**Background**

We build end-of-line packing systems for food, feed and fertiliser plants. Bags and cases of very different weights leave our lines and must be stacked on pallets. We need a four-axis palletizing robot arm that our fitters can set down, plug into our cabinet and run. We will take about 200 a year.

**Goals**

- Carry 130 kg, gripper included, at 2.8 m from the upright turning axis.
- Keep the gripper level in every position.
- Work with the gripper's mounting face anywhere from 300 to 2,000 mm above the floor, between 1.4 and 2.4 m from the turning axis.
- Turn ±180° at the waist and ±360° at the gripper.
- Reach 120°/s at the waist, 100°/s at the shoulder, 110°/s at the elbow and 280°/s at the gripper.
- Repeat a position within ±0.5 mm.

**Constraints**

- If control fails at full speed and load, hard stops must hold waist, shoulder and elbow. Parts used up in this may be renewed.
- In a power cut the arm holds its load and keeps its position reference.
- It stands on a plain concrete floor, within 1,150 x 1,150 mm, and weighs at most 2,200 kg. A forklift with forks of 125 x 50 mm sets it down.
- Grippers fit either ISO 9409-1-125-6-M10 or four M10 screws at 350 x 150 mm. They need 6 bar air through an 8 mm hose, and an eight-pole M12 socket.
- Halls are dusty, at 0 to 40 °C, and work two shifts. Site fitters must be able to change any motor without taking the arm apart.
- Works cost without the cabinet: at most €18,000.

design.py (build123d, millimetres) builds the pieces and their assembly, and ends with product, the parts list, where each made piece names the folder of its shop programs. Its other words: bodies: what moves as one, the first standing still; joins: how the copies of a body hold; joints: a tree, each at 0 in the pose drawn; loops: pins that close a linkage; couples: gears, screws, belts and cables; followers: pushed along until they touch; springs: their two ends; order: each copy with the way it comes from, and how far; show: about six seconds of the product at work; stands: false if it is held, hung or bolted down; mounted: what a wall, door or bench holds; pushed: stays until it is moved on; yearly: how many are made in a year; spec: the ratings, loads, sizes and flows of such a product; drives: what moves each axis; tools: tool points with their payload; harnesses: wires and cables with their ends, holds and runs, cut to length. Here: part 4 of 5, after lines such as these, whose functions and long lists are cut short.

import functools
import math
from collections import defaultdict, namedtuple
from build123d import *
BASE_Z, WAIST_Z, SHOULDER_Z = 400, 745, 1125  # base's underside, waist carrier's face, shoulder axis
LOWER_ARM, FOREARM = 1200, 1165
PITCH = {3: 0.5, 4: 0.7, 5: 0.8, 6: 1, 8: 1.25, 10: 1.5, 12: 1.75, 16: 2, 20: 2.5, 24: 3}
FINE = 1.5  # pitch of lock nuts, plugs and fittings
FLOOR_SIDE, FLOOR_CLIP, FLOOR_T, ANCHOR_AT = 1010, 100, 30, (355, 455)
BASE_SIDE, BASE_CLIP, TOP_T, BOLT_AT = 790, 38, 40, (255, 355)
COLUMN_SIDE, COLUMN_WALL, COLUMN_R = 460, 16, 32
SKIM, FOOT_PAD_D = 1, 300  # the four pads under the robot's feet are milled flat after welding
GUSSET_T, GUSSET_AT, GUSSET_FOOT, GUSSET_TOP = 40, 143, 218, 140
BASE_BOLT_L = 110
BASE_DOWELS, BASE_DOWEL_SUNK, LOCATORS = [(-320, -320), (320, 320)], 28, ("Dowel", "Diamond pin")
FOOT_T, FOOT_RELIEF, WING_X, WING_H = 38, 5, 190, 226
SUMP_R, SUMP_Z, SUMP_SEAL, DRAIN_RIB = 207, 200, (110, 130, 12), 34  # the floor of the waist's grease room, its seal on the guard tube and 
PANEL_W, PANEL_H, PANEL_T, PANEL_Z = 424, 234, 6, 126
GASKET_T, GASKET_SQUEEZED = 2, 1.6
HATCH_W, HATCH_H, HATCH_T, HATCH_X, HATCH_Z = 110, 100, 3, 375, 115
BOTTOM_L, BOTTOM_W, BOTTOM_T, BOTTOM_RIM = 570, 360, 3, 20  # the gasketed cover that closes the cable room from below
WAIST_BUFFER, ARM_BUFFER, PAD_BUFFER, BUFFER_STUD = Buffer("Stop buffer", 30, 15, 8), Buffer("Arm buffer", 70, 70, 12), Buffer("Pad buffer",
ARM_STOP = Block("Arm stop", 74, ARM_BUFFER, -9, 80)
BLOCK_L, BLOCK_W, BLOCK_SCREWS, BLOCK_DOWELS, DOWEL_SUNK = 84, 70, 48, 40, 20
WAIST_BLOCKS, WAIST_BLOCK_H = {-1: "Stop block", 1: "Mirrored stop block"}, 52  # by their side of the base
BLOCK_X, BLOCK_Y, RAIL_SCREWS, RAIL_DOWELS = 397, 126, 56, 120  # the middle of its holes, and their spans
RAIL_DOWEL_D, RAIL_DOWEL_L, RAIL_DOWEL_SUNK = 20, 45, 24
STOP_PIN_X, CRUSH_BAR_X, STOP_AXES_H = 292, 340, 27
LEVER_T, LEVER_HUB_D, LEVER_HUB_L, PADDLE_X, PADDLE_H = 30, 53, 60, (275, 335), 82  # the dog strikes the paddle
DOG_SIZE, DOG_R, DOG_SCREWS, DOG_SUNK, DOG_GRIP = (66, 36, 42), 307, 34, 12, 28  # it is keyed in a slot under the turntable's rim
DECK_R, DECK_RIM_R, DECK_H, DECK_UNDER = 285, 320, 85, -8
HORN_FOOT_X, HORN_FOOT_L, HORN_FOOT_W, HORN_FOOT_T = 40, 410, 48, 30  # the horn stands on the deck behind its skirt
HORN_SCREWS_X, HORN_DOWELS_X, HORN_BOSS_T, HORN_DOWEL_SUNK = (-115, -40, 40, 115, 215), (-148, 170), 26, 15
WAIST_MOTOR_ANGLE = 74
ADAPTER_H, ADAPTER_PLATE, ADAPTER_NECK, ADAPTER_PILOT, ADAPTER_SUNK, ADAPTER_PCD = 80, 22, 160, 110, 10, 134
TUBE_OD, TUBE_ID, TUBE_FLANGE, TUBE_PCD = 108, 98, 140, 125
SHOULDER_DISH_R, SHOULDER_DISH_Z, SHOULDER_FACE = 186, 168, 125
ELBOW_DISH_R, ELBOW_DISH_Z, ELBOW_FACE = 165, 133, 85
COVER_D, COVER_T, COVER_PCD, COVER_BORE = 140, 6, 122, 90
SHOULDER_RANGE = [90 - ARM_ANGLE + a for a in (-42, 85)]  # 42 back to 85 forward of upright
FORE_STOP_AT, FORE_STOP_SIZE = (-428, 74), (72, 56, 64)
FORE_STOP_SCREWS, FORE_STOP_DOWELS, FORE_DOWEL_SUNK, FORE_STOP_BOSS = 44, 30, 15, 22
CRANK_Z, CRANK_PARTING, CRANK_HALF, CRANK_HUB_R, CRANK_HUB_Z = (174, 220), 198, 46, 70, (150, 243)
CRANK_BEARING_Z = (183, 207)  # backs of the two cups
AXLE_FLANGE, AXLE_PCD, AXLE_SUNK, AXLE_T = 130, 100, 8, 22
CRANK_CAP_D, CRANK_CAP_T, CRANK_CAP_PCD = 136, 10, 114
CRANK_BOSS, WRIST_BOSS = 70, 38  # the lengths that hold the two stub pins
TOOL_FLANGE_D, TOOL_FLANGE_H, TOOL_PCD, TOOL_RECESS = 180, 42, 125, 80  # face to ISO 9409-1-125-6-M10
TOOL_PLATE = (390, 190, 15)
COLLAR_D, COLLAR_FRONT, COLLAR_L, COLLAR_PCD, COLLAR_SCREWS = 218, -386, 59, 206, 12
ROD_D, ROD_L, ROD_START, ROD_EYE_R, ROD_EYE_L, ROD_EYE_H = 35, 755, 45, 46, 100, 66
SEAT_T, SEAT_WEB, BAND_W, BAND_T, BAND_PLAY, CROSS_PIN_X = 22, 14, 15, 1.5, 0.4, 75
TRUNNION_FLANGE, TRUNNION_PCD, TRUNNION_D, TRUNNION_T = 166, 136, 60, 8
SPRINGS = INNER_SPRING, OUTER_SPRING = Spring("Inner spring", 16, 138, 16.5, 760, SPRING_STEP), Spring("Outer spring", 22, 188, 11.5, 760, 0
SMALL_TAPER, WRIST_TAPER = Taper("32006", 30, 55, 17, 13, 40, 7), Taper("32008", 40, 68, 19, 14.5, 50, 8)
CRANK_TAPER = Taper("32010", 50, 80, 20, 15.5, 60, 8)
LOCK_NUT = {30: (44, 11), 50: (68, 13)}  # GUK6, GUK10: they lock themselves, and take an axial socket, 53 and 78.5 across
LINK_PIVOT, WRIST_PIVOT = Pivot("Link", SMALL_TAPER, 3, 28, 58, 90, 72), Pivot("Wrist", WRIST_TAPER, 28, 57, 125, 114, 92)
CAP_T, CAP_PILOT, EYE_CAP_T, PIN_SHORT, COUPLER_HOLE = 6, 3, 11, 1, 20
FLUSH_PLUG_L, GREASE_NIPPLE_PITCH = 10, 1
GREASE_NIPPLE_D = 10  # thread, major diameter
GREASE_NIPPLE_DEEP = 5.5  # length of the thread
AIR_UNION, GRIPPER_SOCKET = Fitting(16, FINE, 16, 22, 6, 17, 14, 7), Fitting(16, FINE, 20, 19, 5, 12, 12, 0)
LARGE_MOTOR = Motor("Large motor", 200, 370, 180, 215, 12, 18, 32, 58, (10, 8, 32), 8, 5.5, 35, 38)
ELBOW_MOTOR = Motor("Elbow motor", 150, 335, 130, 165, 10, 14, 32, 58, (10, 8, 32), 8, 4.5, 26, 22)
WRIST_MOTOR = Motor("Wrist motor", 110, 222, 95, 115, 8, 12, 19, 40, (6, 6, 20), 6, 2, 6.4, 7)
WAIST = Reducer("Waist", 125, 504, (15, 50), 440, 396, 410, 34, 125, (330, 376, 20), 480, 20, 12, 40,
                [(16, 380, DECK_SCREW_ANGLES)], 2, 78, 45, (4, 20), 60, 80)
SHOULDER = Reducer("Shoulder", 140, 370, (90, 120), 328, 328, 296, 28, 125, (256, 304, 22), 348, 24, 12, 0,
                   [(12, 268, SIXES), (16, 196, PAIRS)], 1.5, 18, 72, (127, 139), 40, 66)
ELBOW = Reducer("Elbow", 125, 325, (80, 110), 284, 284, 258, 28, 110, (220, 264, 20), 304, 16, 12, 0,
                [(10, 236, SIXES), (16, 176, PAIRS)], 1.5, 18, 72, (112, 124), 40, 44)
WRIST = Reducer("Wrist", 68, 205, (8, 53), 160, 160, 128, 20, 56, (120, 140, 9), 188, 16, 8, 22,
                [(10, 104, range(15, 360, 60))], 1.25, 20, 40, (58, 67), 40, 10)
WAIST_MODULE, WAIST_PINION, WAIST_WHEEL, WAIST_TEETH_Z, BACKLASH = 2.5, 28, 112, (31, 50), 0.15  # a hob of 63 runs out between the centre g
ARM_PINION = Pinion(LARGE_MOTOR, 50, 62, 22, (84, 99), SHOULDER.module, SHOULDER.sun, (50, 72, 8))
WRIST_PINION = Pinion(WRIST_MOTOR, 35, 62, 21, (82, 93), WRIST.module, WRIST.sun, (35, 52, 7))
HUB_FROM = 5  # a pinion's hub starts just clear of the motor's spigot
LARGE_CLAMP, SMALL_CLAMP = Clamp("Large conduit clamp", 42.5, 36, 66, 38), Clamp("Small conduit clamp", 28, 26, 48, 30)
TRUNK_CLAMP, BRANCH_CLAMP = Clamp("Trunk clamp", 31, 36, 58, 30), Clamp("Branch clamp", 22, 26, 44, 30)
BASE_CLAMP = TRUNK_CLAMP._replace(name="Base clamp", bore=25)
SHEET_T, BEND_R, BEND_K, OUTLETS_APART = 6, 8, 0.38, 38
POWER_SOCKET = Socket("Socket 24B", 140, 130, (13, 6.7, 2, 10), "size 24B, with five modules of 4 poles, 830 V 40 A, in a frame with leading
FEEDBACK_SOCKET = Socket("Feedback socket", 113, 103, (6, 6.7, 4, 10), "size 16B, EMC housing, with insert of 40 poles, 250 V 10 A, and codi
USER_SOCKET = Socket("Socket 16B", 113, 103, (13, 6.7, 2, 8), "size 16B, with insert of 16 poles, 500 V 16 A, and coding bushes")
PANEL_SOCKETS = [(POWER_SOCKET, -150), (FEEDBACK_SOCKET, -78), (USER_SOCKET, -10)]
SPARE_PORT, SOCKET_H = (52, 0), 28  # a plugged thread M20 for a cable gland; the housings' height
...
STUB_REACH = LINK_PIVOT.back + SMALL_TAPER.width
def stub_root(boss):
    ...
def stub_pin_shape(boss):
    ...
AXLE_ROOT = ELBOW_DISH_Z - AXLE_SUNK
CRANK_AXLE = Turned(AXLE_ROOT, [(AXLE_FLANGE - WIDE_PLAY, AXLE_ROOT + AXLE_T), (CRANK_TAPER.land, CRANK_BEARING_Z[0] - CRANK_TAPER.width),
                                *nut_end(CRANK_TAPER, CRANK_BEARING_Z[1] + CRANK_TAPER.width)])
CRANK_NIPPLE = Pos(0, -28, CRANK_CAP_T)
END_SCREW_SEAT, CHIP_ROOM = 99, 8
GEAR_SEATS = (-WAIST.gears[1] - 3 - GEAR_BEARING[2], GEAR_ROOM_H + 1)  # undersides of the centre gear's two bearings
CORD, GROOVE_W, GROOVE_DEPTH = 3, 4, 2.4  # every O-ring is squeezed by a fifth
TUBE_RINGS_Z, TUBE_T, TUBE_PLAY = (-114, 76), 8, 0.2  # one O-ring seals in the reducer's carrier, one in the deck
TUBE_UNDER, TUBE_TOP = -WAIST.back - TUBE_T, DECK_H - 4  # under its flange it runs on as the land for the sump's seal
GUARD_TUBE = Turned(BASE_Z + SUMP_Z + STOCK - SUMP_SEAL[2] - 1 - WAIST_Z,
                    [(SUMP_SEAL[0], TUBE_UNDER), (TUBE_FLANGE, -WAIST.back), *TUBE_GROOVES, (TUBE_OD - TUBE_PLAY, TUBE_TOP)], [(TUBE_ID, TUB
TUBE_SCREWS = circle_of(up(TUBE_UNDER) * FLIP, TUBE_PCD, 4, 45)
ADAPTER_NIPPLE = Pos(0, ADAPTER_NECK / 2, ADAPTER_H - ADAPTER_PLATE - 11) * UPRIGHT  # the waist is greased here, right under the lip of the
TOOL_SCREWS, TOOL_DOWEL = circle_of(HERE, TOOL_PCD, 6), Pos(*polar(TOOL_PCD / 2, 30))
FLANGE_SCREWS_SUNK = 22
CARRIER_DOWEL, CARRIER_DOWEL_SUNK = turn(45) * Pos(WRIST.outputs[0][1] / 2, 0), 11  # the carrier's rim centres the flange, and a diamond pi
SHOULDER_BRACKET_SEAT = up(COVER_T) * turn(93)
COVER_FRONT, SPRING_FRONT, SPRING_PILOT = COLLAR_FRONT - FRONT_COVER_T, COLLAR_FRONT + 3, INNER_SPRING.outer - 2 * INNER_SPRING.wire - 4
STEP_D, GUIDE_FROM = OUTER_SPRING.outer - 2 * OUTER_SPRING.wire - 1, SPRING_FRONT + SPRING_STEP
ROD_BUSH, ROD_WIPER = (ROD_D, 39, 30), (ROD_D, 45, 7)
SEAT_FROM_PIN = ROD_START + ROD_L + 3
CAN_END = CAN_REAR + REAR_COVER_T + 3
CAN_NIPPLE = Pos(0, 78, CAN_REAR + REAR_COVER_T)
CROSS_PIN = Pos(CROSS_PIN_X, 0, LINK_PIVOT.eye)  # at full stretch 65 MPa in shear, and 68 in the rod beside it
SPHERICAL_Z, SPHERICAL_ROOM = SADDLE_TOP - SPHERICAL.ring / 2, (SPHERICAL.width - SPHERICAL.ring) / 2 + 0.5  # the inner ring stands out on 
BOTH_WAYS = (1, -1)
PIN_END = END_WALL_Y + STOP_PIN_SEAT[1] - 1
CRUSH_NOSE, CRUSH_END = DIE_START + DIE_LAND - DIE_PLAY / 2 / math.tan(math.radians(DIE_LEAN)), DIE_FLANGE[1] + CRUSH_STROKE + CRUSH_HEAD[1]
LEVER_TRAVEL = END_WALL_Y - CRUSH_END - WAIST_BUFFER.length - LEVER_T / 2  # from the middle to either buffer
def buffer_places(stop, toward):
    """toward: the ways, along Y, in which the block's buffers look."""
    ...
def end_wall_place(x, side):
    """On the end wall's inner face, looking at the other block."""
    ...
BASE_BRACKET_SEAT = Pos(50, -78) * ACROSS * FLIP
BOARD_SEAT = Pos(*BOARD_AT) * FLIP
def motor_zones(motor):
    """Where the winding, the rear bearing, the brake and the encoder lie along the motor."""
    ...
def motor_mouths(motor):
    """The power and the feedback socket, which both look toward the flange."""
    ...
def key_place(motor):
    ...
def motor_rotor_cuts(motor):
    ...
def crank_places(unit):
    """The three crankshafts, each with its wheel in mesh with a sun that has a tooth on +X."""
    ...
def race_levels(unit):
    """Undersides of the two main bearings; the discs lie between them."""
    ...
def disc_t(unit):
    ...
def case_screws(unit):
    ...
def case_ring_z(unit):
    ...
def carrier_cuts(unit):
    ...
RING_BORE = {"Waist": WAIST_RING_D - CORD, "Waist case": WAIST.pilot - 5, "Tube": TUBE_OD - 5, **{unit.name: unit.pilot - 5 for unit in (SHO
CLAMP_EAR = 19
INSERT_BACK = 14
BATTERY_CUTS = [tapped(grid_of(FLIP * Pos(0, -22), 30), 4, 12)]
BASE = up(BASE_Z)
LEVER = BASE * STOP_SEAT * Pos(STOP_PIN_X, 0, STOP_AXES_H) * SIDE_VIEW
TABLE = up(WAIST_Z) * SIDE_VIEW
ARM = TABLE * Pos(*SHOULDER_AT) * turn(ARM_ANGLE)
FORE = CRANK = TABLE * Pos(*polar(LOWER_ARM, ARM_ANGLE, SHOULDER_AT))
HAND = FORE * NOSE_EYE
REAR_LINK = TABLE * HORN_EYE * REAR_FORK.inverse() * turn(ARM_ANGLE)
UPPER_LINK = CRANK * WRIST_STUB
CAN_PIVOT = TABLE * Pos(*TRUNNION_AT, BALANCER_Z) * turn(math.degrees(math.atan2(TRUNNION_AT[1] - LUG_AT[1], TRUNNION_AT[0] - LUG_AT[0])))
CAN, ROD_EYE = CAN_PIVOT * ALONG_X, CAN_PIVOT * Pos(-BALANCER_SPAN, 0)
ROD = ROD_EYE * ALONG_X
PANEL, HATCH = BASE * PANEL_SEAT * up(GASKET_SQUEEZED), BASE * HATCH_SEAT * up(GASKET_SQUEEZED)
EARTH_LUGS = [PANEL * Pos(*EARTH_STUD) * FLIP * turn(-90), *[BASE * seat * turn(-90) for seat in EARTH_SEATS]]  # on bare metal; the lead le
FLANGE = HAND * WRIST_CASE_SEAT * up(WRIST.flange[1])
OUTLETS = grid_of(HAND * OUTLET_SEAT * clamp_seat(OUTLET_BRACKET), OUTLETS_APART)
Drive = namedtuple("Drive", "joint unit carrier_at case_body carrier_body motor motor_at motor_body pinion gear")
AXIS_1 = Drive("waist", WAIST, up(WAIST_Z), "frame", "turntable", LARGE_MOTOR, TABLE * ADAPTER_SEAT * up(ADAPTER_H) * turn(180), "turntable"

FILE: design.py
AXIS_2 = Drive("shoulder", SHOULDER, ARM * SHOULDER_CARRIER, "turntable", "lower arm", LARGE_MOTOR, TABLE * SHOULDER_MOTOR_SEAT, "turntable", ARM_PINION, "Input gear")
AXIS_3 = Drive("elbow", ELBOW, ARM * Pos(LOWER_ARM, 0, ELBOW_FACE), "forearm", "lower arm", ELBOW_MOTOR, FORE * ELBOW_MOTOR_SEAT, "forearm", ARM_PINION, "Input gear")
AXIS_4 = Drive("flange", WRIST, FLANGE, "wrist", "flange", WRIST_MOTOR, HAND * WRIST_MOTOR_SEAT, "wrist", WRIST_PINION, "Wrist input gear")
DRIVES = (AXIS_1, AXIS_2, AXIS_3, AXIS_4)

PLACES, BODIES, JOINS, NAMED, HOLDS = defaultdict(list), defaultdict(list), [], {}, {}


def point(place):
    return [round(v, 3) for v in place.position]


def way(place, axis="z_dir"):
    return [round(v, 6) for v in getattr(Plane(place), axis)]


def copy_of(piece, body, place):
    PLACES[piece].append(place)
    BODIES[body].append(name := f"{piece}-{len(PLACES[piece])}")
    return name


def placed(piece, shape):
    return [place * shape for place in PLACES[piece]]


def last(piece):
    return f"{piece}-{len(PLACES[piece])}"


def step(copies, along, travel):
    return {"put": copies, "from": way(along), "travel": travel}


def fit(piece, body, places, travel=60, along=None, join=None, to=None):
    """One step: copies of a piece come down their own Z, or the Z of along."""
    names = [copy_of(piece, body, p) for p in listed(places)]
    JOINS.extend([name, to, join] for name in names if join)
    return step(names, listed(places)[0] if along is None else along, travel)


def screws(m, length, body, places, kind="Screw"):
    """Class 10.9, at the reducers and the stop dog 12.9; all are torqued, and set with medium thread locker, which also seals them; earth screws have serrated washers instead."""
    return fit(f"{kind} M{m}x{length}", body, places, length + 2)


def group(name, steps, along, travel):
    return [{"group": name, "steps": steps}, step([f"@{name}"], along, travel)]


def taper_bearing(taper, place, housing, housing_body, shaft_body, travel=45):
    cup, cone = copy_of(f"Bearing {taper.name} cup", housing_body, place), copy_of(f"Bearing {taper.name} cone", shaft_body, place)
    JOINS.append([cup, housing, "press"])
    return step([cup, cone], place, travel)


def spherical_bearing(place, saddle):
    outer, inner = copy_of("Bearing GE30 outer", "can", place), copy_of("Bearing GE30 inner", "turntable", place)
    JOINS.append([outer, saddle, "press"])
    return step([outer, inner], place, 30)


def lip_seal(size, mouth, housing, body):
    return fit("Seal {}x{}x{}".format(*size), body, mouth * FLIP, 30, mouth, "press", housing)


def pivot_seal(taper, mouth, housing, body):
    """Its lip looks outward: it keeps dirt out, and lifts to let the spent grease pass when the pivot is greased"""
    return fit(f"Seal {taper.land}x{taper.od}x{taper.seal}", body, mouth * up(-taper.seal), 30, join="press", to=housing)


def taper_pair(spacer, middle, housing, housing_body, shaft_body):
    taper, half = SPACERS[spacer]
    return [taper_bearing(taper, middle * FLIP * up(half), housing, housing_body, shaft_body), fit(spacer, shaft_body, middle, 100),
            taper_bearing(taper, middle * up(half), housing, housing_body, shaft_body)]


def eye_bearings(pivot, frame, eye, eye_body, pin_body, sealed=(HERE, FLIP)):
    return [*taper_pair(f"{pivot.name} spacer", frame, eye, eye_body, pin_body),
            *[pivot_seal(pivot.taper, frame * side * up(pivot.eye), eye, eye_body) for side in sealed]]


def cap_screws(pivot, seat, body):
    return screws(6, 16, body, circle_of(seat * up(CAP_T), pivot.pcd, 6, 30), "Sunk screw")


def pin_cap(pivot, seat, body):
    return [fit(f"{pivot.name} pin cap", body, seat, 15), cap_screws(pivot, seat, body), screws(10, 25, body, seat * up(CAP_T), "Sunk screw")]


def fork_pin(pivot, frame, body):
    cover = frame * up(pivot.fork)
    return [fit(f"{pivot.name} pin", body, frame, 2 * pivot.fork), fit(f"{pivot.name} pin sleeve", body, frame * FLIP, pivot.fork),
            *pin_cap(pivot, frame * FLIP * up(pivot.fork), body), fit("Grease nipple", body, cover * up(-CAP_PILOT - PIN_SHORT), 10),
            fit(f"{pivot.name} pin cover", body, cover, 15), cap_screws(pivot, cover, body)]


def stub_pin(frame, boss, body):
    return [fit(f"{body.capitalize()} stub pin", body, frame, stub_root(boss)), *pin_cap(LINK_PIVOT, frame * FLIP * up(stub_root(boss)), body)]


def eye_cap(frame, eye_body, pin_body):
    cap = frame * up(LINK_PIVOT.eye)
    return [fit("Lock nut GUK6", pin_body, frame * up(STUB_REACH), 20), fit("Eye cap", eye_body, cap, 15),
            cap_screws(LINK_PIVOT, cap, eye_body), fit("Grease nipple", eye_body, cap * up(EYE_CAP_T), 10)]


def reducer(drive, case_at):
    """The unit goes into its seat whole, and its case is screwed down."""
    unit, name, at = drive.unit, f"{drive.unit.name} reducer", drive.carrier_at
    discs = race_levels(unit)[0] + unit.race[2] + 0.5
    parts = [copy_of(f"{name} case", drive.case_body, case_at), copy_of(f"{name} carrier", drive.carrier_body, at),
             *[copy_of(f"{name} crank", f"{drive.joint} crank {k}", at * p) for k, p in enumerate(crank_places(unit), 1)],
             *[copy_of(f"{name} disc", drive.carrier_body, at * up(discs + k * (disc_t(unit) + 1))) for k in (0, 1)],
             *[copy_of(f"{name} bearing", drive.case_body, case_at * up(z)) for z in race_levels(unit)],
             copy_of(f"{name} seal", drive.case_body, case_at * FLIP * up(11))]
    rings = [fit(f"{unit.name}{' case' * (unit is WAIST)} O-ring", drive.case_body, case_at * up(case_ring_z(unit)) * FLIP, unit.length + case_ring_z(unit) + 8)]
    if unit is WAIST:
        rings.append(fit("Waist O-ring", drive.carrier_body, at * up(-GROOVE_DEPTH / 2), 10))
    grip = unit.flange[1] - unit.flange[0] - (unit.screw + 1) * bool(unit.notch)
    return [*group(name.lower(), [{"put": parts}, *rings], at, 160),
            screws(unit.screw, 5 * round((grip + 1.45 * unit.screw) / 5), drive.case_body, [case_at * p for p in case_screws(unit)])]


def carrier_screws(drive, web, lengths, kind="Screw"):
    return [screws(m, length, drive.carrier_body, circle_of(drive.carrier_at * up(web - m - 1), pcd, angles), kind)
            for (m, pcd, angles), length in zip(drive.unit.outputs, lengths)]


def servo(drive, housing):
    """The gear is keyed and screwed to the motor's shaft on the bench, and goes in through its seal."""
    motor, pinion, at, body, rotor = drive.motor, drive.pinion, drive.motor_at, drive.motor_body, f"{drive.joint} rotor"
    mesh = WAIST_MOTOR_ANGLE * (1 + WAIST_WHEEL / WAIST_PINION) + 180 + 180 / WAIST_PINION if drive is AXIS_1 else 0
    shaft = Plane(at.position, Plane(drive.carrier_at * turn(mesh)).x_dir, Plane(at).z_dir).location
    parts = [*[copy_of(f"{motor.name} {part}", body, at) for part in ("housing", "stator", "brake", "encoder", "lid" if drive is AXIS_1 else "cover")],
             *[copy_of(f"{motor.name} bearing", body, at * up(z)) for z in (4, motor_zones(motor)[1][0])], copy_of(f"{motor.name} rotor", rotor, shaft)]
    seat = min(pinion.teeth_z[1], END_SCREW_SEAT)
    bench = [{"put": parts}, fit("Key {}x{}x{}".format(*motor.key), rotor, shaft * key_place(motor), 12), fit(drive.gear, rotor, shaft * FLIP, 70),
             fit(f"Sealing ring M{motor.end_screw}", rotor, shaft * FLIP * up(seat)),  # keeps the grease from passing through the gear to the motor
             screws(motor.end_screw, 5 * round((seat - motor.shaft_l + 13) / 5), rotor, shaft * FLIP * up(seat + 1))]
    NAMED[drive.joint] = {"housing": parts[0], "stator": parts[1], "rotor": parts[-1], "gear": last(drive.gear)}
    return [lip_seal(pinion.seal, at * up(-HUB_FROM - 2), housing, body), *group(f"{drive.joint} motor", bench, at, 160),
            screws(motor.screw, 5 * round((motor.flange + 1.5 * motor.screw) / 5), body, circle_of(at * up(motor.flange), motor.pcd, 4, 45))]


def clamp_on(hold, clamp, seat, body, length=25):
    steps = [fit(clamp.name, body, seat, 30), screws(6, length, body, grid_of(seat * up(CLAMP_EAR), 0, clamp.screws))]
    HOLDS[hold] = {"by": last(clamp.name), "at": point(seat * up(clamp.height)), "along": way(seat, "x_dir")}
    return steps


def bracket_on(hold, bracket, seat, body, length=16):
    bench = [fit(bracket.name, body, seat), *clamp_on(hold, bracket.clamp, seat * clamp_seat(bracket), body)]
    return [*group(f"{hold} clamp", bench, seat, 20), screws(6, length, body, [seat * p * up(SHEET_T) for p in bracket.screws])]


def stop_pins(size, body, places, casting):
    """A round dowel takes the blow, and a diamond pin keeps the block from turning; they stand in line along Y."""
    return [fit(f"{pin} {size}", body, place * turn(90), 25, join="press", to=casting) for pin, place in zip(LOCATORS, places)]


def stop_block(piece, stop, seat, casting, body, toward):
    bench = [fit(piece, body, seat), *[fit(stop.buffer.name, body, seat * p, 20) for p in buffer_places(stop, toward)]]
    return [*stop_pins("16x40", body, grid_of(seat * up(-DOWEL_SUNK), 0, BLOCK_DOWELS), casting),
            *group(piece.lower(), bench, seat, 50), screws(16, stop.screw_l, body, grid_of(seat * up(stop.height - 17), BLOCK_SCREWS))]


def waist_stop():
    """Each die is pressed into its block and its bar pushed home, with a drop of retaining compound on the nose.
    Pin and lever are greased with MoS2, and go on the dowels between the two blocks."""
    seat, dowels, blocks = BASE * STOP_SEAT, [], []
    for (side, piece), holes in zip(WAIST_BLOCKS.items(), BASE_BLOCKS):
        die = seat * end_wall_place(CRUSH_BAR_X, side)
        dowels += stop_pins(f"{RAIL_DOWEL_D}x{RAIL_DOWEL_L}", "frame", grid_of(BASE * holes * up(-RAIL_DOWEL_SUNK), 0, RAIL_DOWELS)[::side], "Base-1")
        bench = [fit(piece, "frame", seat), fit("Stop die", "frame", die, 35, join="press", to=f"{piece}-1")]
        bench += [fit("Crush bar", "frame", die, 35, join="glue", to=last("Stop die")), fit(WAIST_BUFFER.name, "frame", die * up(CRUSH_END), 20)]
        blocks.append(group(piece.lower(), bench, die * FLIP, 30))
    slide = [fit("Stop pin", "frame", LEVER, 30, LEVER * FLIP), fit("Stop lever", "stop lever", LEVER, PIN_END + LEVER_HUB_L, LEVER * FLIP)]
    return [*dowels, *group("waist stop", [*blocks[0], *slide, *blocks[1]], seat, 50),
            screws(16, 60, "frame", [p for holes in BASE_BLOCKS for p in grid_of(BASE * holes * up(WAIST_BLOCK_H - 17), 0, RAIL_SCREWS)])]


def earth_screw(length, lugs):
    return [fit("Lock washer M6", "frame", raised(lugs, LUG_T), 10), screws(6, length, "frame", raised(lugs, LUG_T + LOCK_WASHER[2]))]


def pedestal_and_base():
    steps = [fit("Floor plate", "frame", HERE), fit("Column", "frame", up(FLOOR_T), join="weld", to="Floor plate-1")]  # MAG fillet welds all round
    for a in (0, 90, 180, 270):
        steps.append(fit("Gusset", "frame", [turn(a) * Pos(COLUMN_SIDE / 2, y + GUSSET_T / 2, FLOOR_T) * SIDE_VIEW for y in (-GUSSET_AT, GUSSET_AT)], along=HERE))
        JOINS.extend([gusset, plate, "weld"] for gusset in steps[-1]["put"] for plate in ("Floor plate-1", "Column-1", "Top plate-1"))
    top, bottom = up(BASE_Z + SKIM - TOP_T), BASE * BOTTOM_SEAT * up(GASKET_SQUEEZED)
    cover = [fit("Bottom cover", "frame", bottom), fit("Glide sheet", "frame", bottom * FLIP, 10, join="glue", to="Bottom cover-1")]  # the sheet is self-adhesive
    base = [fit("Base", "frame", BASE), fit("Bottom gasket", "frame", BASE * BOTTOM_SEAT, 20), *group("bottom cover", cover, bottom, 20),
            screws(6, 16, "frame", [bottom * p for p in raised(BOTTOM_SCREWS, BOTTOM_T)])]
    return [*steps, fit("Top plate", "frame", top, join="weld", to="Column-1"), fit("Flush plug", "frame", [top * p for p in TOP_VENTS[0].places], 12),
            *[fit(f"{pin} 20x50", "frame", Pos(x, y, BASE_Z - BASE_DOWEL_SUNK) * turn(45), join="press", to="Top plate-1") for pin, (x, y) in zip(LOCATORS, BASE_DOWELS)],
            *group("base", base, BASE, 60), fit("Base bolt", "frame", corners_of(BASE * up(FOOT_T), *BOLT_AT), 115),
            *[{"put": [copy_of(piece, "frame", turn(a) * Pos(x, y, BASE_Z + SKIM - under) * FLIP) for x, y in (BOLT_AT, BOLT_AT[::-1])],
               "path": [[0, 0, -60], point(turn(a) * Pos(320, 320))]} for piece, under in (("Washer M24", TOP_T), ("Nut M24", TOP_T + 4)) for a in (0, 90, 180, 270)],
            *waist_stop(),
            fit("Seal {}x{}x{}".format(*SUMP_SEAL), "frame", BASE * SUMP_SEAT * up(-SUMP_SEAL[2]), 30, join="press", to="Base-1"), fit("Flush plug", "frame", BASE * DRAIN_SEAT, 12)]


def waist():
    at = AXIS_1.carrier_at
    steps = [*reducer(AXIS_1, at)]
    mouth = at * up(GUARD_TUBE.start) * FLIP
    tube = [fit("Guard tube", "turntable", at), fit("Tube O-ring", "turntable", at * up(TUBE_RINGS_Z[0]), 210),
            fit("Tube grommet", "turntable", mouth, 20, join="press", to="Guard tube-1")]
    steps[0]["steps"] += [*group("guard tube", tube, FLIP, 240), screws(6, 16, "turntable", [at * p for p in TUBE_SCREWS])]
    bench = [fit("Centre gear", "centre gear", at)]
    for z, side in zip(GEAR_SEATS, (FLIP, HERE)):
        rings = [copy_of("Bearing 6824 inner", "centre gear", at * up(z)), copy_of("Bearing 6824 outer", "turntable", at * up(z))]
        JOINS.append([rings[0], "Centre gear-1", "press"])
        bench.append(step(rings, side, 30))
    adapter, press = TABLE * ADAPTER_SEAT, dict(join="press", to="Turntable-1")
    table = [fit("Turntable", "turntable", TABLE), fit("Stop dog", "turntable", TABLE * DOG_SEAT, 20),
             screws(12, 45, "turntable", grid_of(TABLE * DOG_SEAT * up(DOG_GRIP), DOG_SCREWS)),
             *[fit(f"{pin} 16x40", "turntable", TABLE * p, 20, **press) for pin, p in zip(LOCATORS, raised(HORN_DOWELS, -HORN_DOWEL_SUNK))]]
    return [*steps, *group("centre gear", bench, at, 150), fit("Tube O-ring", "turntable", at * up(TUBE_RINGS_Z[1]), 20),
            *group("turntable", table, at, 130), *carrier_screws(AXIS_1, DECK_H, [90]),
            fit("Grease plug", "turntable", [TABLE * p for p in WAIST_PLUGS], 20), fit("Tube cap", "turntable", at * up(TUBE_TOP), 20, join="press", to="Guard tube-1"),
            *bracket_on("waist", WAIST_POST, TABLE * WAIST_POST_SEAT, "turntable", 12), *bracket_on("tie", TIE_BAR, TABLE * TIE_BAR_SEAT, "turntable"),
            fit("Tube O-ring", "turntable", adapter * up(GROOVE_DEPTH / 2 - ADAPTER_SUNK), 20),
            fit("Motor adapter", "turntable", adapter), screws(10, 80, "turntable", circle_of(adapter * up(ADAPTER_H - HUB_FROM - 11), ADAPTER_PCD, 6)),
            fit("Grease nipple", "turntable", adapter * ADAPTER_NIPPLE, 10), *servo(AXIS_1, "Motor adapter-1"),
            *group("horn", [fit("Horn", "turntable", TABLE), *eye_bearings(LINK_PIVOT, TABLE * HORN_EYE, "Horn-1", "turntable", "rear link")], at, 80),
            screws(16, 55, "turntable", [TABLE * p for p in raised(HORN_SCREWS, HORN_FOOT_T)])]

def balancer():
    """The can is welded first, and is closed and opened only in a press; off the robot its rear cover holds the preload.
    To hang it, a jack screw in that cover pushes the drawbar out until it bottoms in the rod eye, and a spanner on its flats turns the cross holes into line;
    the cross pin is driven in, the jack taken out and its hole plugged."""
    saddles = [CAN_PIVOT, CAN_PIVOT * FLIP]
    seat, weld = ROD * up(SEAT_FROM_PIN), dict(join="weld", to="Can tube-1")
    cover = [fit("Front cover", "can", CAN), fit("Spring guide", "can", CAN * up(GUIDE_FROM), 30, join="weld", to="Front cover-1"),
             fit("Rod bush", "can", CAN * up(COVER_FRONT + ROD_WIPER[2]), 40, CAN * FLIP, "press", "Front cover-1"),
             fit("Rod wiper", "can", CAN * up(COVER_FRONT + ROD_WIPER[2]) * FLIP, 20, join="press", to="Front cover-1")]
    cartridge = [fit("Spring seat", "rod", seat), {"put": [copy_of("Guide band", "rod", seat)], "in_place": "wound"},
                 fit("Drawbar", "rod", ROD * up(ROD_START), 30, CAN * FLIP), screws(20, 50, "rod", seat * up(SEAT_WEB)),
                 *[fit(spring.name, "can", CAN * up(SPRING_FRONT + spring.step), 750, CAN * FLIP) for spring in SPRINGS],
                 *group("front cover", cover, CAN * FLIP, 500)]
    bench = [fit("Can tube", "can", CAN), fit("Can collar", "can", CAN, 40, CAN * FLIP, **weld), fit("Rear cover", "can", CAN, 30, **weld),
             *[fit("Saddle", "can", p, 30, **weld) for p in saddles],
             *[spherical_bearing(p * up(SPHERICAL_Z), f"Saddle-{k}") for k, p in enumerate(saddles, 1)],
             *group("spring cartridge", cartridge, CAN * FLIP, 660), fit("Grease nipple", "can", CAN * CAN_NIPPLE, 10),
             screws(6, 25, "can", circle_of(CAN * up(COVER_FRONT) * FLIP, COLLAR_PCD, COLLAR_SCREWS), "Painted screw")]
    steps = group("balancer", bench, CAN, 760)
    for seat in TRUNNION_SEATS:
        steps += [fit("Trunnion", "turntable", TABLE * seat, 80), screws(8, 20, "turntable", circle_of(TABLE * seat * up(TRUNNION_T), TRUNNION_PCD, 6, 30), "Sunk screw")]
    return [*steps, fit("Cross pin", "rod", ROD_EYE * CROSS_PIN * up(-55.5), 60, join="press", to="Rod eye-1"), fit("Flush plug", "can", CAN * up(CAN_END), 12)]


def shoulder():
    cover = ARM * SHOULDER_DISH
    eye = [fit("Rod eye", "rod", ROD_EYE), *eye_bearings(LINK_PIVOT, ROD_EYE, "Rod eye-1", "rod", "lower arm")]
    arm = [fit("Lower arm", "lower arm", ARM), *stop_block(ARM_STOP.name, ARM_STOP, ARM * ARM_BLOCK, "Lower arm-1", "lower arm", BOTH_WAYS),
           *group("rod eye", eye, ROD, 130), *fork_pin(LINK_PIVOT, ARM * LUG_EYE, "lower arm")]
    return [*reducer(AXIS_2, TABLE * Pos(*SHOULDER_AT, SHOULDER_FACE)), *group("lower arm", arm, ARM, 320),
            *carrier_screws(AXIS_2, SHOULDER_DISH_Z - SHOULDER_FACE, [50, 50], "Painted screw"),
            fit("Shoulder cover", "lower arm", cover), screws(6, 16, "lower arm", circle_of(cover * up(COVER_T), COVER_PCD, 4, 45), "Bright sunk screw"),
            fit("Grease plug", "lower arm", [ARM * p for p in ARM_PLUGS], 20),
            fit("Grease plug", "turntable", [TABLE * p for p in SHOULDER_PLUGS], 20), *servo(AXIS_2, "Turntable-1"), *balancer()]


def elbow():
    stop = FORE * FORE_STOP_SEAT
    bench = [fit("Forearm", "forearm", FORE), *reducer(AXIS_3, FORE * up(ELBOW_FACE)), *eye_bearings(WRIST_PIVOT, HAND, "Forearm-1", "forearm", "wrist"),
             *stop_pins("12x30", "forearm", grid_of(stop * up(-FORE_DOWEL_SUNK), 0, FORE_STOP_DOWELS), "Forearm-1"),
             fit("Forearm stop", "forearm", stop), screws(12, 70, "forearm", grid_of(stop * up(FORE_STOP_SIZE[2] - 13), FORE_STOP_SCREWS)),
             fit("Grease plug", "forearm", [FORE * p for p in ELBOW_PLUGS], 20)]
    return [*group("forearm", bench, FORE * FLIP, 220), *carrier_screws(AXIS_3, ELBOW_DISH_Z - ELBOW_FACE, [55, 55]), *servo(AXIS_3, "Forearm-1")]


def wrist():
    plate = FLANGE * up(TOOL_FLANGE_H)
    bench = [fit("Wrist housing", "wrist", HAND), *stub_pin(HAND * WRIST_STUB, WRIST_BOSS, "wrist"), *reducer(AXIS_4, FLANGE),
             fit("Grease plug", "wrist", [HAND * p for p in WRIST_PLUGS], 20), *servo(AXIS_4, "Wrist housing-1"),
             fit("Diamond pin 10x20", "flange", FLANGE * CARRIER_DOWEL * up(-CARRIER_DOWEL_SUNK), 20, join="press", to="Wrist reducer carrier-1"),
             fit("Tool flange", "flange", FLANGE), screws(10, 35, "flange", circle_of(plate * up(-FLANGE_SCREWS_SUNK), *WRIST.outputs[0][1:])),
             fit(OUTLET_BRACKET.name, "wrist", HAND * OUTLET_SEAT), screws(6, 16, "wrist", [HAND * OUTLET_SEAT * p for p in raised(OUTLET_BRACKET.screws, SHEET_T)]),
             fit("Gripper socket", "wrist", OUTLETS[0], 14), fit("Air union", "wrist", OUTLETS[1], 20)]
    return [*group("wrist", bench, ALONG_X * FLIP, 220), *fork_pin(WRIST_PIVOT, HAND, "wrist"),
            fit("Dowel 10x20", "flange", plate * TOOL_DOWEL * up(-11), 20, join="press", to="Tool flange-1"), fit("Tool plate", "flange", plate),
            screws(10, 30, "flange", [plate * p for p in raised(TOOL_SCREWS, TOOL_PLATE[2])])]


def linkage():
    """Crank and upper link are pinned together first, and slide onto the axle and the wrist's stub pin as one."""
    cap = CRANK * CRANK_CAP_SEAT
    upper = [fit("Upper link", "upper link", UPPER_LINK), *eye_bearings(LINK_PIVOT, UPPER_LINK, "Upper link-1", "upper link", "crank"),
             *eye_bearings(LINK_PIVOT, UPPER_LINK * NOSE_EYE, "Upper link-1", "upper link", "wrist", [FLIP]), fit("Pad buffer", "upper link", UPPER_LINK * LINK_BUFFER, 20)]
    crank = [fit("Bell crank", "crank", CRANK), *taper_pair("Crank spacer", CRANK * up(sum(CRANK_BEARING_Z) / 2), "Bell crank-1", "crank", "lower arm"),
             pivot_seal(CRANK_TAPER, CRANK * up(CRANK_HUB_Z[0] + 2) * FLIP, "Bell crank-1", "crank"),
             *stub_pin(CRANK * CRANK_STUB, CRANK_BOSS, "crank"), *group("upper link", upper, CRANK * CRANK_FORK * ALONG_X * FLIP, 130),
             *fork_pin(LINK_PIVOT, CRANK * CRANK_FORK, "crank"), fit("Pad buffer", "crank", CRANK * CRANK_BUFFER, 20)]
    rear = [fit("Rear link", "rear link", REAR_LINK), *eye_bearings(LINK_PIVOT, REAR_LINK * REAR_EYE, "Rear link-1", "rear link", "crank", [FLIP])]
    steps = [fit("Crank axle", "lower arm", ARM * Pos(LOWER_ARM, 0)),
             screws(10, 30, "lower arm", circle_of(ARM * Pos(LOWER_ARM, 0, AXLE_ROOT + AXLE_T - 11), AXLE_PCD, 8)), *group("bell crank", crank, CRANK, 200),
             fit("Lock nut GUK10", "lower arm", CRANK * up(CRANK_BEARING_Z[1] + CRANK_TAPER.width), 30), fit("Crank cap", "crank", cap, 20),
             fit("Grease nipple", "crank", cap * CRANK_NIPPLE, 10),
             screws(6, 20, "crank", circle_of(cap * up(CRANK_CAP_T), CRANK_CAP_PCD, 6, 30), "Sunk screw"), *eye_cap(UPPER_LINK * NOSE_EYE, "upper link", "wrist")]
    hung = group("rear link", rear, REAR_LINK, 130)
    hung[1]["turn"] = {"at": point(REAR_LINK * REAR_EYE), "axis": way(REAR_LINK), "angle": -5.7}  # its fork swings over the horn
    return [*steps, *hung, *fork_pin(LINK_PIVOT, REAR_LINK * REAR_FORK, "rear link"), *eye_cap(REAR_LINK * REAR_EYE, "rear link", "crank")]


def cable_fittings():
    board, face = PANEL * BOARD_SEAT, PANEL * up(PANEL_T)
    panel = [fit("Connector plate", "frame", PANEL), fit("Blanking plug", "frame", face * Pos(*SPARE_PORT), 10),
             *[step([copy_of(piece, "frame", face * Pos(x, 0)) for piece in (socket.name, f"{socket.name} cover")], face, 30) for socket, x in PANEL_SOCKETS],
             screws(4, 10, "frame", [p for socket, x in PANEL_SOCKETS for p in grid_of(face * Pos(x, 0, 4), 32, socket.holes)]),
             fit("Air union", "frame", face * Pos(*AIR_INLET)), fit("Union nut", "frame", PANEL * Pos(*AIR_INLET) * FLIP),
             *earth_screw(20, EARTH_LUGS[:1]), fit("Lock washer M6", "frame", face * Pos(*EARTH_STUD), 30),
             fit("Nut M6", "frame", face * Pos(*EARTH_STUD, LOCK_WASHER[2]), 30)]  # the site's earth lead goes under this nut
    panel += [fit("Standoff", "frame", grid_of(board, *BOARD_HOLES)), screws(3, 12, "frame", grid_of(face * Pos(*BOARD_AT), *BOARD_HOLES)),
              fit("Feedback board", "frame", board * up(STANDOFF)), screws(3, 8, "frame", grid_of(board * up(STANDOFF + BOARD_SIZE[2]), *BOARD_HOLES)),
              *bracket_on("base", BASE_BRACKET, PANEL * BASE_BRACKET_SEAT, "frame", 12)]
    hatch = [fit("Battery hatch", "frame", HATCH), fit("Battery pack", "frame", HATCH * FLIP), screws(4, 12, "frame", [HATCH * p for p in raised(BATTERY_SCREWS, HATCH_T)])]
    return [*bracket_on("start", REAR_BRACKET, TABLE * REAR_BRACKET_SEATS[1], "turntable"), *bracket_on("rear", REAR_BRACKET, TABLE * REAR_BRACKET_SEATS[0], "turntable"),
            *bracket_on("side", SIDE_BRACKET, TABLE * SIDE_BRACKET_SEAT, "turntable"),
            *bracket_on("hub", SHOULDER_BRACKET, ARM * SHOULDER_DISH * SHOULDER_BRACKET_SEAT, "lower arm", 12),
            *bracket_on("arm", ARM_BRACKET, ARM * ARM_BRACKET_SEAT, "lower arm"), *bracket_on("crank", ELBOW_BRACKET, CRANK * CRANK_CAP_SEAT * up(CRANK_CAP_T), "crank"),
            *clamp_on("end", LARGE_CLAMP, FORE * CONDUIT_END_SEAT, "forearm", 30), *clamp_on("thin", SMALL_CLAMP, FORE * THIN_CONDUIT_SEAT, "forearm", 30),
            *bracket_on("nose", LOOP_BRACKET, FORE * FORE_BRACKET_SEAT, "forearm"), *bracket_on("hand", LOOP_BRACKET, HAND * WRIST_BRACKET_SEAT, "wrist"),
            *earth_screw(10, EARTH_LUGS[1:]),
            fit("Plate gasket", "frame", BASE * PANEL_SEAT), *group("connector plate", panel, PANEL, 300), screws(6, 16, "frame", [face * p for p in PANEL_SCREWS]),
            fit("Hatch gasket", "frame", BASE * HATCH_SEAT, 10), *group("battery hatch", hatch, HATCH, 24), screws(4, 12, "frame", [HATCH * p for p in raised(HATCH_SCREWS, HATCH_T)])]


ORDER = [*pedestal_and_base(), *waist(), *shoulder(), *elbow(), *wrist(), *linkage(), *cable_fittings()]


# ================================================================ what each piece is made of, or bought as
ORANGE, YELLOW, GREY, BLACK, BLUE, ZINC = "#f79a12 paint", "#e8c410 paint", "#a9afb3 paint", "black paint", "#2a9fe0 paint", "zinc steel"
S235, S355, C45, ALLOY, GEAR_STEEL, ALUMINIUM = "mild steel S235", "structural steel S355", "steel C45", "alloy steel 42CrMo4", "case-hardening steel 16MnCr5", "aluminium 6061-T6"
MADE = [
    (S235, YELLOW, ["Floor plate", "Column", "Gusset", "Top plate"]),
    ("cast iron", ORANGE, ["Base"]),
    ("ductile iron", ORANGE, ["Turntable", "Horn", "Lower arm", "Forearm", "Upper link", "Bell crank"]),  # EN-GJS-500-7
    ("aluminium A356", ORANGE, ["Rear link", "Wrist housing"]),
    (ALLOY, "steel", ["Link pin", "Wrist pin", "Link pin sleeve", "Wrist pin sleeve", "Crank stub pin", "Wrist stub pin", "Crank axle", *SPACERS, "Stop pin"]),
    (ALLOY, ORANGE, ["Trunnion", *WAIST_BLOCKS.values(), "Stop lever", "Stop dog", "Stop die"]),
    ("cold-heading steel C10C", ORANGE, ["Crush bar"]),  # bought soft-annealed
    (C45, ORANGE, ["Link pin cap", "Wrist pin cap", "Link pin cover", "Wrist pin cover", "Eye cap", "Crank cap", "Rod eye", "Arm stop", "Forearm stop"]),
    (C45, "steel", ["Guard tube", "Spring seat"]),
    (C45, ZINC, ["Tool flange"]),
    (GEAR_STEEL, "steel", ["Waist pinion", "Centre gear", "Input gear", "Wrist input gear"]),
    (S355, ORANGE, ["Can tube", "Can collar", "Front cover", "Rear cover", "Saddle"]),
    (S355, "steel", ["Spring guide"]),
    ("hardened shaft steel", "chrome", ["Drawbar"]),
    ("spring steel", "blackened steel", ["Outer spring", "Inner spring"]),
    (ALUMINIUM, ORANGE, ["Motor adapter"]),
    (ALUMINIUM, "aluminium", ["Tool plate"]),
    # The brackets are of the forming grade S355MC
    (S355, ZINC, ["Shoulder cover", "Rear bracket", "Side bracket", "Shoulder bracket", "Arm bracket", "Elbow bracket", "Loop bracket", "Outlet bracket", "Waist post", "Base bracket"]),
    (S355, BLACK, ["Tie bar"]),
    (S235, GREY, ["Connector plate", "Battery hatch", "Bottom cover"]),
    ("rubber NBR", "black rubber", ["Plate gasket", "Hatch gasket", "Bottom gasket"]),
    ("PET", "white plastic", ["Glide sheet"]),
    ("FR4", "green plastic", ["Feedback board"])]


def thread(male, m, pitch, low, high, place=HERE):
    return {"male": male, "d": m, "pitch": pitch, "from": point(place * up(high)), "to": point(place * up(low))}


def tapped_holes(cuts):
    return [thread(False, cut.d, cut.pitch, -cut.thread, 0, place) for cut in cuts if cut.kind == "tap" for place in cut.places]


def bought(name, finish="steel", material="steel", **more):
    return {"bought": name, "finish": finish, "material": material, **more}


def motor_pieces(motor):
    name = f"AC servo motor {motor.side} square, 400 V {motor.kw} kW, {motor.torque} N m, with 24 V holding brake and absolute encoder"
    parts = (("housing", 0.23, BLACK), ("stator", 0.42, "copper"), ("rotor", 0.22, "steel"), ("brake", 0.09, "steel"),
             ("encoder", 0.01, "black plastic"), ("cover", 0.01, BLUE), ("bearing", 0.01, "steel"))
    pieces = {f"{motor.name} {part}": bought(name, finish, grams=round(1000 * share * motor.kg)) for part, share, finish in parts}
    pieces[f"{motor.name} rotor"]["threads"] = tapped_holes(motor_rotor_cuts(motor))
    return pieces


def reducer_pieces(unit):
    name = f"two-stage cycloidal reducer, {unit.flange_d} across, {unit.pins} pins, with main bearings" + ", hollow" * (unit is WAIST)
    parts = (("case", 0.33, ORANGE if unit.notch else "steel"), ("carrier", 0.398, "steel"), ("crank", 0.02, "steel"), ("disc", 0.08, "steel"), ("bearing", 0.025, "steel"))
    pieces = {f"{unit.name} reducer {part}": bought(name, finish, grams=round(1000 * share * unit.kg)) for part, share, finish in parts}
    pieces[f"{unit.name} reducer carrier"]["threads"] = tapped_holes(carrier_cuts(unit))
    return pieces | {f"{unit.name} reducer seal": bought(name, "black rubber", "rubber FKM", grams=2 * unit.kg)}


def standard_part(piece):
    """Screws, dowels, keys and seals carry their size in their name."""
    kind, size = piece.rsplit(" ", 1)
    return {"Screw": {"bought": f"ISO4762 {size}", "finish": "blackened steel"}, "Painted screw": {"bought": f"ISO4762 {size}", "finish": ORANGE},
            "Sunk screw": {"bought": f"ISO10642 {size}", "finish": ORANGE}, "Bright sunk screw": {"bought": f"ISO10642 {size}"},
            "Nut": {"bought": f"ISO4032 {size}", "finish": "blackened steel"}, "Washer": {"bought": f"ISO7089 {size}", "finish": "blackened steel"},
            "Dowel": bought(f"hardened dowel pin ISO8734 {size.replace('x', ' x ')}"), "Diamond pin": bought(f"hardened and ground dowel pin with diamond head, shank p6, {size.replace('x', ' x ')}"),
            "Key": bought(f"parallel key DIN6885 A {size.replace('x', ' x ')}, steel C45"),
            "Seal": bought(f"rotary shaft seal {size.replace('x', ' x ')}, type A, nbr", "black rubber", "rubber NBR")}[kind]


def fitting_piece(name, size, finish):
    return bought(name, finish, "brass", threads=[thread(True, size.m, size.pitch, -size.length, 0)])


def nut_thread(shape):
    """The thread for the lock nut is a pin's last step."""
    (_, start), (m, end) = shape.outer[-2:]
    return thread(True, m, FINE, start, end)


PIECES = {name: {"folder": name.lower().replace(" ", "_"), "material": material, "finish": finish} for material, finish, names in MADE for name in names}
for pin, pin_shape in (("Crank stub pin", stub_pin_shape(CRANK_BOSS)), ("Wrist stub pin", stub_pin_shape(WRIST_BOSS)), ("Crank axle", CRANK_AXLE)):
    PIECES[pin]["threads"] = [nut_thread(pin_shape)]
for drive in DRIVES:
    PIECES |= motor_pieces(drive.motor) | reducer_pieces(drive.unit)
PIECES["Large motor lid"] = PIECES["Large motor cover"] | {"finish": "aluminium"}
PIECES |= {
    **{f"Bearing {t.name} {ring}": bought(f"taper roller bearing {t.name}, {t.bore} x {t.od} x {t.width}")
       for t in (SMALL_TAPER, WRIST_TAPER, CRANK_TAPER) for ring in ("cup", "cone")},
    **{f"Bearing 6824 {ring}": bought("deep groove ball bearing 6824 C3, 120 x 150 x 16") for ring in ("inner", "outer")},
    **{"Seal {}x{}x{}".format(*drive.pinion.seal): bought("rotary shaft seal {} x {} x {}, type A, fkm".format(*drive.pinion.seal), "brown rubber", "rubber FKM")
       for drive in DRIVES},  # next to the hot motors they rub at up to 12 m/s
    **{f"{name} O-ring": {"bought": f"ORING {bore}x{CORD}", "material": "rubber NBR"} for name, bore in RING_BORE.items()},
    **{f"Lock nut GUK{m // 5}": bought(f"self-locking slotted nut with nylon ring GUK{m // 5}, M{m}x{FINE}", threads=[thread(False, m, FINE, 0, height)])
       for m, (_, height) in LOCK_NUT.items()},
    **{b.name: bought(f"polyurethane stop buffer {b.d} x {b.length} with stud M{b.stud}, 95 Shore A", "#d88a24 plastic", "TPU",
                      threads=[thread(True, b.stud, PITCH[b.stud], -BUFFER_STUD, 0)]) for b in (WAIST_BUFFER, ARM_BUFFER, PAD_BUFFER)},
    **{f"Sealing ring M{m}": bought(f"copper sealing ring DIN7603 A, {m} x {od} x 1", "copper", "copper") for m, od in ((6, 10), (8, 14))},
    **{c.name: bought(f"split polyamide clamp for conduit and cables, {c.bore} across", "black plastic", "PA6") for c in (LARGE_CLAMP, SMALL_CLAMP, TRUNK_CLAMP, BRANCH_CLAMP, BASE_CLAMP)},
    **{piece: bought(f"heavy-duty bulkhead connector with protective cover, {s.insert}", GREY, "aluminium", grams=grams)
       for s, _ in PANEL_SOCKETS for piece, grams in ((s.name, 2 * s.length), (f"{s.name} cover", s.length // 2))},
    "Blanking plug": bought("polyamide blanking plug M20x1.5 with seal", "orange plastic", "PA6", threads=[thread(True, 20, FINE, -PANEL_T, 0)]),
    **{f"Bearing GE30 {ring}": bought("spherical plain bearing GE30-UK-2RS to ISO 12240-1, maintenance-free and sealed, 30 x 47 x 22") for ring in ("inner", "outer")},
    "Rod wiper": bought("rod wiper 35 x 45 x 7, nbr", "black rubber", "rubber NBR"),
    "Guide band": bought(f"piston guide band {BAND_W} x {BAND_T}, bronze-filled PTFE, cut to length", "#6b4a2b plastic", "PTFE", flexible=True),
    "Cross pin": bought("full-length grooved pin ISO8740 16 x 55, 283 kN in double shear"),
    "Rod bush": bought("wrapped composite bush 35 x 39 x 30", "bronze"),
    "Base bolt": bought(f"socket cap screw M24 x {BASE_BOLT_L}, class 10.9", "blackened steel", threads=[thread(True, 24, PITCH[24], -BASE_BOLT_L, 60 - BASE_BOLT_L)]),
    "Flush plug": bought("headless steel socket plug M16x1.5 to DIN 906, with thread sealant", ORANGE, threads=[thread(True, 16, FINE, -FLUSH_PLUG_L, 0)]),
    "Grease plug": bought("screw plug DIN908 M12x1.5 with captive seal, steel, hexagon socket 6", ZINC, threads=[thread(True, 12, FINE, -12, 0)]),
    "Grease nipple": bought("grease nipple M10x1, DIN 71412 A, straight", ZINC, threads=[thread(True, GREASE_NIPPLE_D, GREASE_NIPPLE_PITCH, -GREASE_NIPPLE_DEEP, 0)]),
    "Lock washer M6": bought("serrated lock washer DIN6798 A, 6.4 x 11 x 0.7, zinc steel", ZINC),
    "Tube cap": bought(f"split membrane grommet for a bore of {TUBE_ID}", "black rubber", "rubber NBR"),
    "Tube grommet": bought(f"push-in cable grommet for a bore of {TUBE_ID}", "black rubber", "rubber NBR"),
    "Air union": fitting_piece("push-in bulkhead union M16x1.5 for hose 8", AIR_UNION, "nickel"),
    "Gripper socket": fitting_piece("bulkhead feed-through M12, 8 poles, A-coded, pins to socket, thread M16x1.5", GRIPPER_SOCKET, "nickel"),
    "Union nut": bought("hex lock nut M16x1.5, 22 across flats, 5 high", "nickel", "brass", threads=[thread(False, 16, FINE, 0, 5)]),
    "Standoff": bought(f"brass pillar M3 x {STANDOFF}, tapped through", "brass", "brass", threads=[thread(False, 3, PITCH[3], 0, STANDOFF)]),
    "Battery pack": bought("encoder backup battery 3.6 V, primary lithium cells with diode and fuse in a screw-on case with JST XH socket", "black plastic", "ABS", grams=90,
                           threads=tapped_holes(BATTERY_CUTS))}
PIECES |= {piece: standard_part(piece) for piece in PLACES if piece not in PIECES}


# ================================================================ how it moves
def hinge(name, on, moves, place, **more):
    return {"name": name, "type": "hinge", "on": on, "moves": moves, "at": point(place), "axis": way(place), **more}


def loop(first, second, place):
    return {"between": [first, second], "at": point(place), "axis": way(place)}


def gear_train(drive):
    """The hinges and couples from a joint back to its motor's rotor."""
    unit, name, rotor, gear = drive.unit, f"{drive.unit.name} reducer", f"{drive.joint} rotor", NAMED[drive.joint]["gear"]
    cranks = [f"{drive.joint} crank {k}" for k in (1, 2, 3)]
    hinges = [hinge(crank, drive.carrier_body, crank, drive.carrier_at * p * up(-unit.back / 2)) for crank, p in zip(cranks, crank_places(unit))]
    hinges.append(hinge(rotor, drive.motor_body, rotor, drive.motor_at) | {"axis": way(drive.carrier_at)})
    output = f"{name} case-1" if drive is AXIS_3 else f"{name} disc-1"  # at the elbow the carrier stands and the case turns
    couples = [{"follows": crank, "drive": drive.joint, "ratio": -unit.pins, "between": [f"{name} crank-{k}", output], "unit": True} for k, crank in enumerate(cranks, 1)]
    if drive is AXIS_1:
        hinges.append(hinge("centre gear", "turntable", "centre gear", drive.carrier_at))
        couples += [{"follows": "centre gear", "drive": cranks[0], "ratio": -unit.wheel / unit.sun, "between": ["Centre gear-1", f"{name} crank-1"]},
                    {"follows": rotor, "drive": "centre gear", "ratio": -WAIST_WHEEL / WAIST_PINION, "between": [gear, "Centre gear-1"]}]
    else:  # the cranks ride on the carrier, which adds one turn
        couples.append({"follows": rotor, "drive": cranks[0], "ratio": -unit.wheel / unit.sun - 1 / unit.pins, "between": [gear, f"{name} crank-1"]})
    return hinges, couples


JOINTS = [
    hinge("waist", "frame", "turntable", AXIS_1.carrier_at, range=[-180, 180]),
    # The controller couples the limits of axes 2 and 3, so that the forearm stays between 14 above and 114 below level.
    hinge("shoulder", "turntable", "lower arm", AXIS_2.carrier_at, range=SHOULDER_RANGE, after={"elbow": 7}),
    hinge("elbow", "lower arm", "forearm", AXIS_3.carrier_at * FLIP, range=[-20, 105], after={"shoulder": 92.5}),
    hinge("wrist pivot", "forearm", "wrist", HAND),
    hinge("flange", "wrist", "flange", FLANGE, range=[-360, 360]),
    hinge("crank pivot", "lower arm", "crank", CRANK * up(CRANK_PARTING), range=[-a for a in SHOULDER_RANGE[::-1]], after={"elbow": 7}),  # the rear link turns it back as far as the shoulder turns
    hinge("rear link pivot", "turntable", "rear link", TABLE * HORN_EYE, range=SHOULDER_RANGE, after={"elbow": 7}),
    hinge("upper link pivot", "crank", "upper link", UPPER_LINK),
    hinge("trunnions", "turntable", "can", CAN_PIVOT),
    {"name": "drawbar", "type": "slide", "on": "can", "moves": "rod", "at": point(CAN * up(COVER_FRONT)), "axis": way(CAN * FLIP)},
    {"name": "stop lever", "type": "slide", "on": "frame", "moves": "stop lever", "at": point(LEVER), "axis": way(LEVER), "range": [-LEVER_TRAVEL, LEVER_TRAVEL]},
    *[joint for drive in DRIVES for joint in gear_train(drive)[0]]]
# Weight and payload ask up to 8600 N m of the shoulder; the balancer leaves its drive 3850 at most, 87% of its rating.
# A rated torque holds up to the motor's rated speed, 55% of the top speed or more; the top speed is reached only in mid-move.
RATINGS = {"waist": (3400, 8000, 120), "shoulder": (4400, 11000, 100), "elbow": (3300, 7800, 110), "flange": (410, 1000, 280)}  # N m rated and peak, degrees a second

# ================================================================ wiring
# The cabinet (three-phase 380 V, isolator, four servo drives, 24 V supply, two-channel stop circuit that cuts the drives) stands apart and is left out.
# Motor rail: drive n, 400 V, 18 / 18 / 13.5 / 4.5 A rated, 2.5 times that for a second, limited by the drive -> socket 24B -> orange cable n -> M23 plug of motor n.
# Brake rail: the drives' brake outputs, 24 V, 1 A each, dropped by the stop circuit -> two more cores of the same cables.
# Encoder rail: 5 V, 0.6 A from the drives -> feedback socket -> feedback board -> green cable n -> M17 plug; position and winding temperature return on an RS-485 pair.
# Backup rail: 3.6 V battery on the hatch -> feedback board -> the same green cables.
# Earth: the cabinet's conductor -> leading contacts and frame of socket 24B -> a core to each motor's shell, which bonds turntable, forearm and wrist.
#   One lead joins that frame to the base, another the base to the stud on the connector plate, which takes the site's lead.
# Waist: the jackets of the orange cables end just inside the guard tube, below their clamp. Their fine-stranded PTFE cores, which bear 1100 degrees a metre, take the twist
#   loose in a greased braid, beside the thin cables and the hose; the loop lies on the glide sheet, and the base clamp grips braid and whole jackets.
# Screens: each is gripped all round in its plug. A motor's is soldered to its earth core where the jacket ends; the gripper's is earthed on the wrist by its feed-through.
#   The encoders' drain wires go on over the board, whose pillars are earthed too, to the shell of the feedback socket.
# Gripper: 24 V, 0.8 A and six signals from the cabinet's I/O -> socket 16B -> wrist socket; air, 6 bar, from union to union.
POWER_CORES = (("U", "black", 1), ("V", "brown", 2), ("W", "grey", 6), ("BRAKE+", "white", 4), ("BRAKE-", "blue", 5))  # with their pins in the M23 insert, 5 + PE
MOTOR_PE = 3  # its leading earth contact
ENCODER_CORES = (("+5V", "red"), ("GND", "black"), ("D{}+", "green"), ("D{}-", "yellow"), ("VBAT", "orange"), ("GND", "brown"), ("SCREEN", "grey"))
GRIPPER_CORES = (("OUT1", "white"), ("+24V", "brown"), ("OUT2", "green"), ("OUT3", "yellow"), ("IN1", "grey"), ("IN2", "pink"), ("0V", "blue"), ("IN3", "red"))
FEEDBACK_NETS = ["+5V_IN", "GND", *(f"D{n}{sign}" for n in (1, 2, 3, 4) for sign in "+-"), "SCREEN"]
MOTOR_WIRES = ((18, 4), (18, 4), (13.5, 2.5), (4.5, 0.75))  # A, mm2


def end(on, by, place, **more):
    return {"on": on, "by": by, "at": point(place), "out": way(place), **more}


def insert_end(socket, pins, earths=()):
    back, (across, along, columns, rows) = PANEL * Pos(dict(PANEL_SOCKETS)[socket], 0, PANEL_T - INSERT_BACK) * FLIP, socket.contacts
    places = {str(n + 1): Pos(across * (n % columns - (columns - 1) / 2), along * (n // columns - (rows - 1) / 2)) for n in range(pins)}
    places |= {f"PE{n}": Pos((-11, 11, -11, 11, 0)[n - 1], (socket.holes / 2 - 15) * (1 if n > 2 else -1)) for n in earths}
    middle = sum((place.position for place in places.values()), Vector()) / len(places)
    return end(f"{socket.name}-1", "ferrule", back * Pos(middle), pins={pin: point(back * place) for pin, place in places.items()})


def board_end(ref):
    return {"board": "Feedback board-1", "ref": ref, "keyed": "numbered sleeve, and the axis number on the board"}


def earth_end(screw, lug):
    return {"on": screw, "by": "ring M6", "at": point(lug), "out": way(lug, "x_dir"), "row": way(lug), "after": screw}


def power_cores(n, amps):
    return [*([f"{net}{n}", str(5 * n - 4 + k), str(pin), colour, amps if k < 3 else 1] for k, (net, colour, pin) in enumerate(POWER_CORES)),
            ["PE", f"PE{n}", str(MOTOR_PE), "green-yellow", 0]]


def loose_cores(n, amps, size):
    return [[net, f"power.{pin}", f"jackets.{pin}", f"{size} mm2 PTFE flex 600 V {colour}", load] for net, pin, _, colour, load in power_cores(n, amps)]


def motor_cables(n, amps, size):
    return [{"kind": f"6x{size} screened PTFE robot cable 600 V orange", "from": "jackets", "to": f"m{n}", "cores": power_cores(n, amps)},
            {"kind": "6x0.25 screened twisted pair robot cable green", "from": f"j{n}", "to": f"e{n}",
             "cores": [[net.format(n), str(k), str(k), colour, 0.15] for k, (net, colour) in enumerate(ENCODER_CORES, 1)]}]


def covered(cover):
    return lambda *via: {"via": list(via), "cover": cover}


tied, braided, thick, thin = covered("ties"), covered("braid"), covered("conduit 32"), covered("conduit 21")
HARNESSES = [
    {"name": "Arm", "after": "@hand clamp",
     "ends": {"power": insert_end(POWER_SOCKET, 20, (1, 2, 3, 4)), "user": insert_end(USER_SOCKET, 8), **{f"j{n}": board_end(f"J{n}") for n in (1, 2, 3, 4)},
              "jackets": {"by": "strip", "at": [0, 0, WAIST_Z + TUBE_TOP - 16], "along": [0, 0, 1], "body": "turntable"},
              "inlet": end("Air union-2", "fitting", PANEL * Pos(*AIR_INLET, PANEL_T - AIR_UNION.length) * FLIP),
              "outlet": end("Air union-1", "fitting", OUTLETS[1] * up(AIR_UNION.head + AIR_UNION.nose_l)),
              "gripper": end("Gripper socket-1", "M12 8", OUTLETS[0] * up(GRIPPER_SOCKET.head + GRIPPER_SOCKET.nose_l), fitted_in_place=True),
              **{f"{kind}{n}": end(NAMED[drive.joint]["housing"], plug, drive.motor_at * mouth, fitted_in_place=True)
                 for n, drive in enumerate(DRIVES, 1) for kind, plug, mouth in zip("me", ("M23", "M17"), motor_mouths(drive.motor))}},
     "holds": HOLDS,
     "runs": [tied("power", 360, "base"), ["user", 290, "base"], ["inlet", 305, "base"], *[[f"j{n}", 285 + 10 * n, "base"] for n in (1, 2, 3, 4)],
              braided("base", 1120, [30, 95, 475], [-110, 115, 432], [-195, 25, 428], [-145, -90, 428], [-40, -95, 450], [0, -15, 545], [0, 0, 700], "jackets"), ["jackets", 97, "waist"],
              ["waist", 330, [-50, 60, 1010], "m1"], ["waist", 350, [-55, 60, 1000], [-74, 150, 1050], "e1"],
              ["waist", 545, [-70, 50, 990], [-230, 170, 1060], "m2"], ["waist", 565, [-70, 50, 1000], [-230, 180, 1100], "e2"],
              tied("waist", 290, [60, 20, 990], "tie"), tied("tie", 270, "start"),
              thick("start", 520, [550, -135, 790], "rear"),
              thick("rear", 548, [292, -385, 827], [139, -400, 800], "side"),
              thick("side", 725, [-241, -480, 811], [-383, -505, 840], [-477, -505, 912], [-534, -470, 1016], [-554, -418, 1127], "hub"),
              thick("hub", 480, [-498, -385, 1331], [-412, -365, 1413], [-314, -348, 1492], "arm"),
              thick("arm", 935, [-190, -342, 1617], [-105, -342, 1660], [6, -342, 1695], [120, -340, 1750], [195, -330, 1860], [208, -310, 1995], "crank"),
              thick("crank", 1150, [250, -290, 2310], [310, -262, 2378], [401, -186, 2392], [490, -120, 2355], [555, -50, 2305], [560, 50, 2280], [480, 130, 2260], [350, 175, 2240], "end"),
              ["end", 570, [-10, 215, 2100], [80, 215, 1995], [220, 240, 2000], "m3"], ["end", 595, [10, 200, 2100], [100, 195, 1995], [250, 225, 1995], "e3"],
              tied("end", 180, "thin"), thin("thin", 560, "nose"),
              thin("nose", 640, [-700, 175, 2060], [-760, 195, 1940], [-868, 212, 1877], [-965, 224, 1925], "hand"),
              ["hand", 300, [-1070, 205, 2060], [-1125, 130, 2080], "m4"], ["hand", 275, [-1055, 200, 2060], [-1085, 125, 2100], "e4"],
              ["hand", 190, "outlet"], ["hand", 160, "gripper"]],
     "wires": [core for n, wire in enumerate(MOTOR_WIRES, 1) for core in loose_cores(n, *wire)],
     "cables": [*[cable for n, wire in enumerate(MOTOR_WIRES, 1) for cable in motor_cables(n, *wire)],
                {"kind": "8x0.25 screened robot cable grey", "from": "user", "to": "gripper",
                 "cores": [[net, str(k), str(k), colour, 0.8 if "V" in net else 0.1] for k, (net, colour) in enumerate(GRIPPER_CORES, 1)]},
                {"kind": "PU hose 8x5 blue", "d": 8, "from": "inlet", "to": "outlet"}]},
    {"name": "Feedback lead", "after": "Feedback board-1", "ends": {"socket": insert_end(FEEDBACK_SOCKET, 10, [1]), "board": board_end("J5")},
     "runs": [["socket", 320, "board"]],
     "cables": [{"kind": "10x0.25 screened twisted pair cable green", "from": "socket", "to": "board",
                 "cores": [[net, "PE1" if net == "SCREEN" else str(k), str(k), colour, 0.6 if k < 3 else 0.05]
                           for k, (net, colour) in enumerate(zip(FEEDBACK_NETS, ["red", "black", *["green", "yellow"] * 4, "grey"]), 1)]}]},
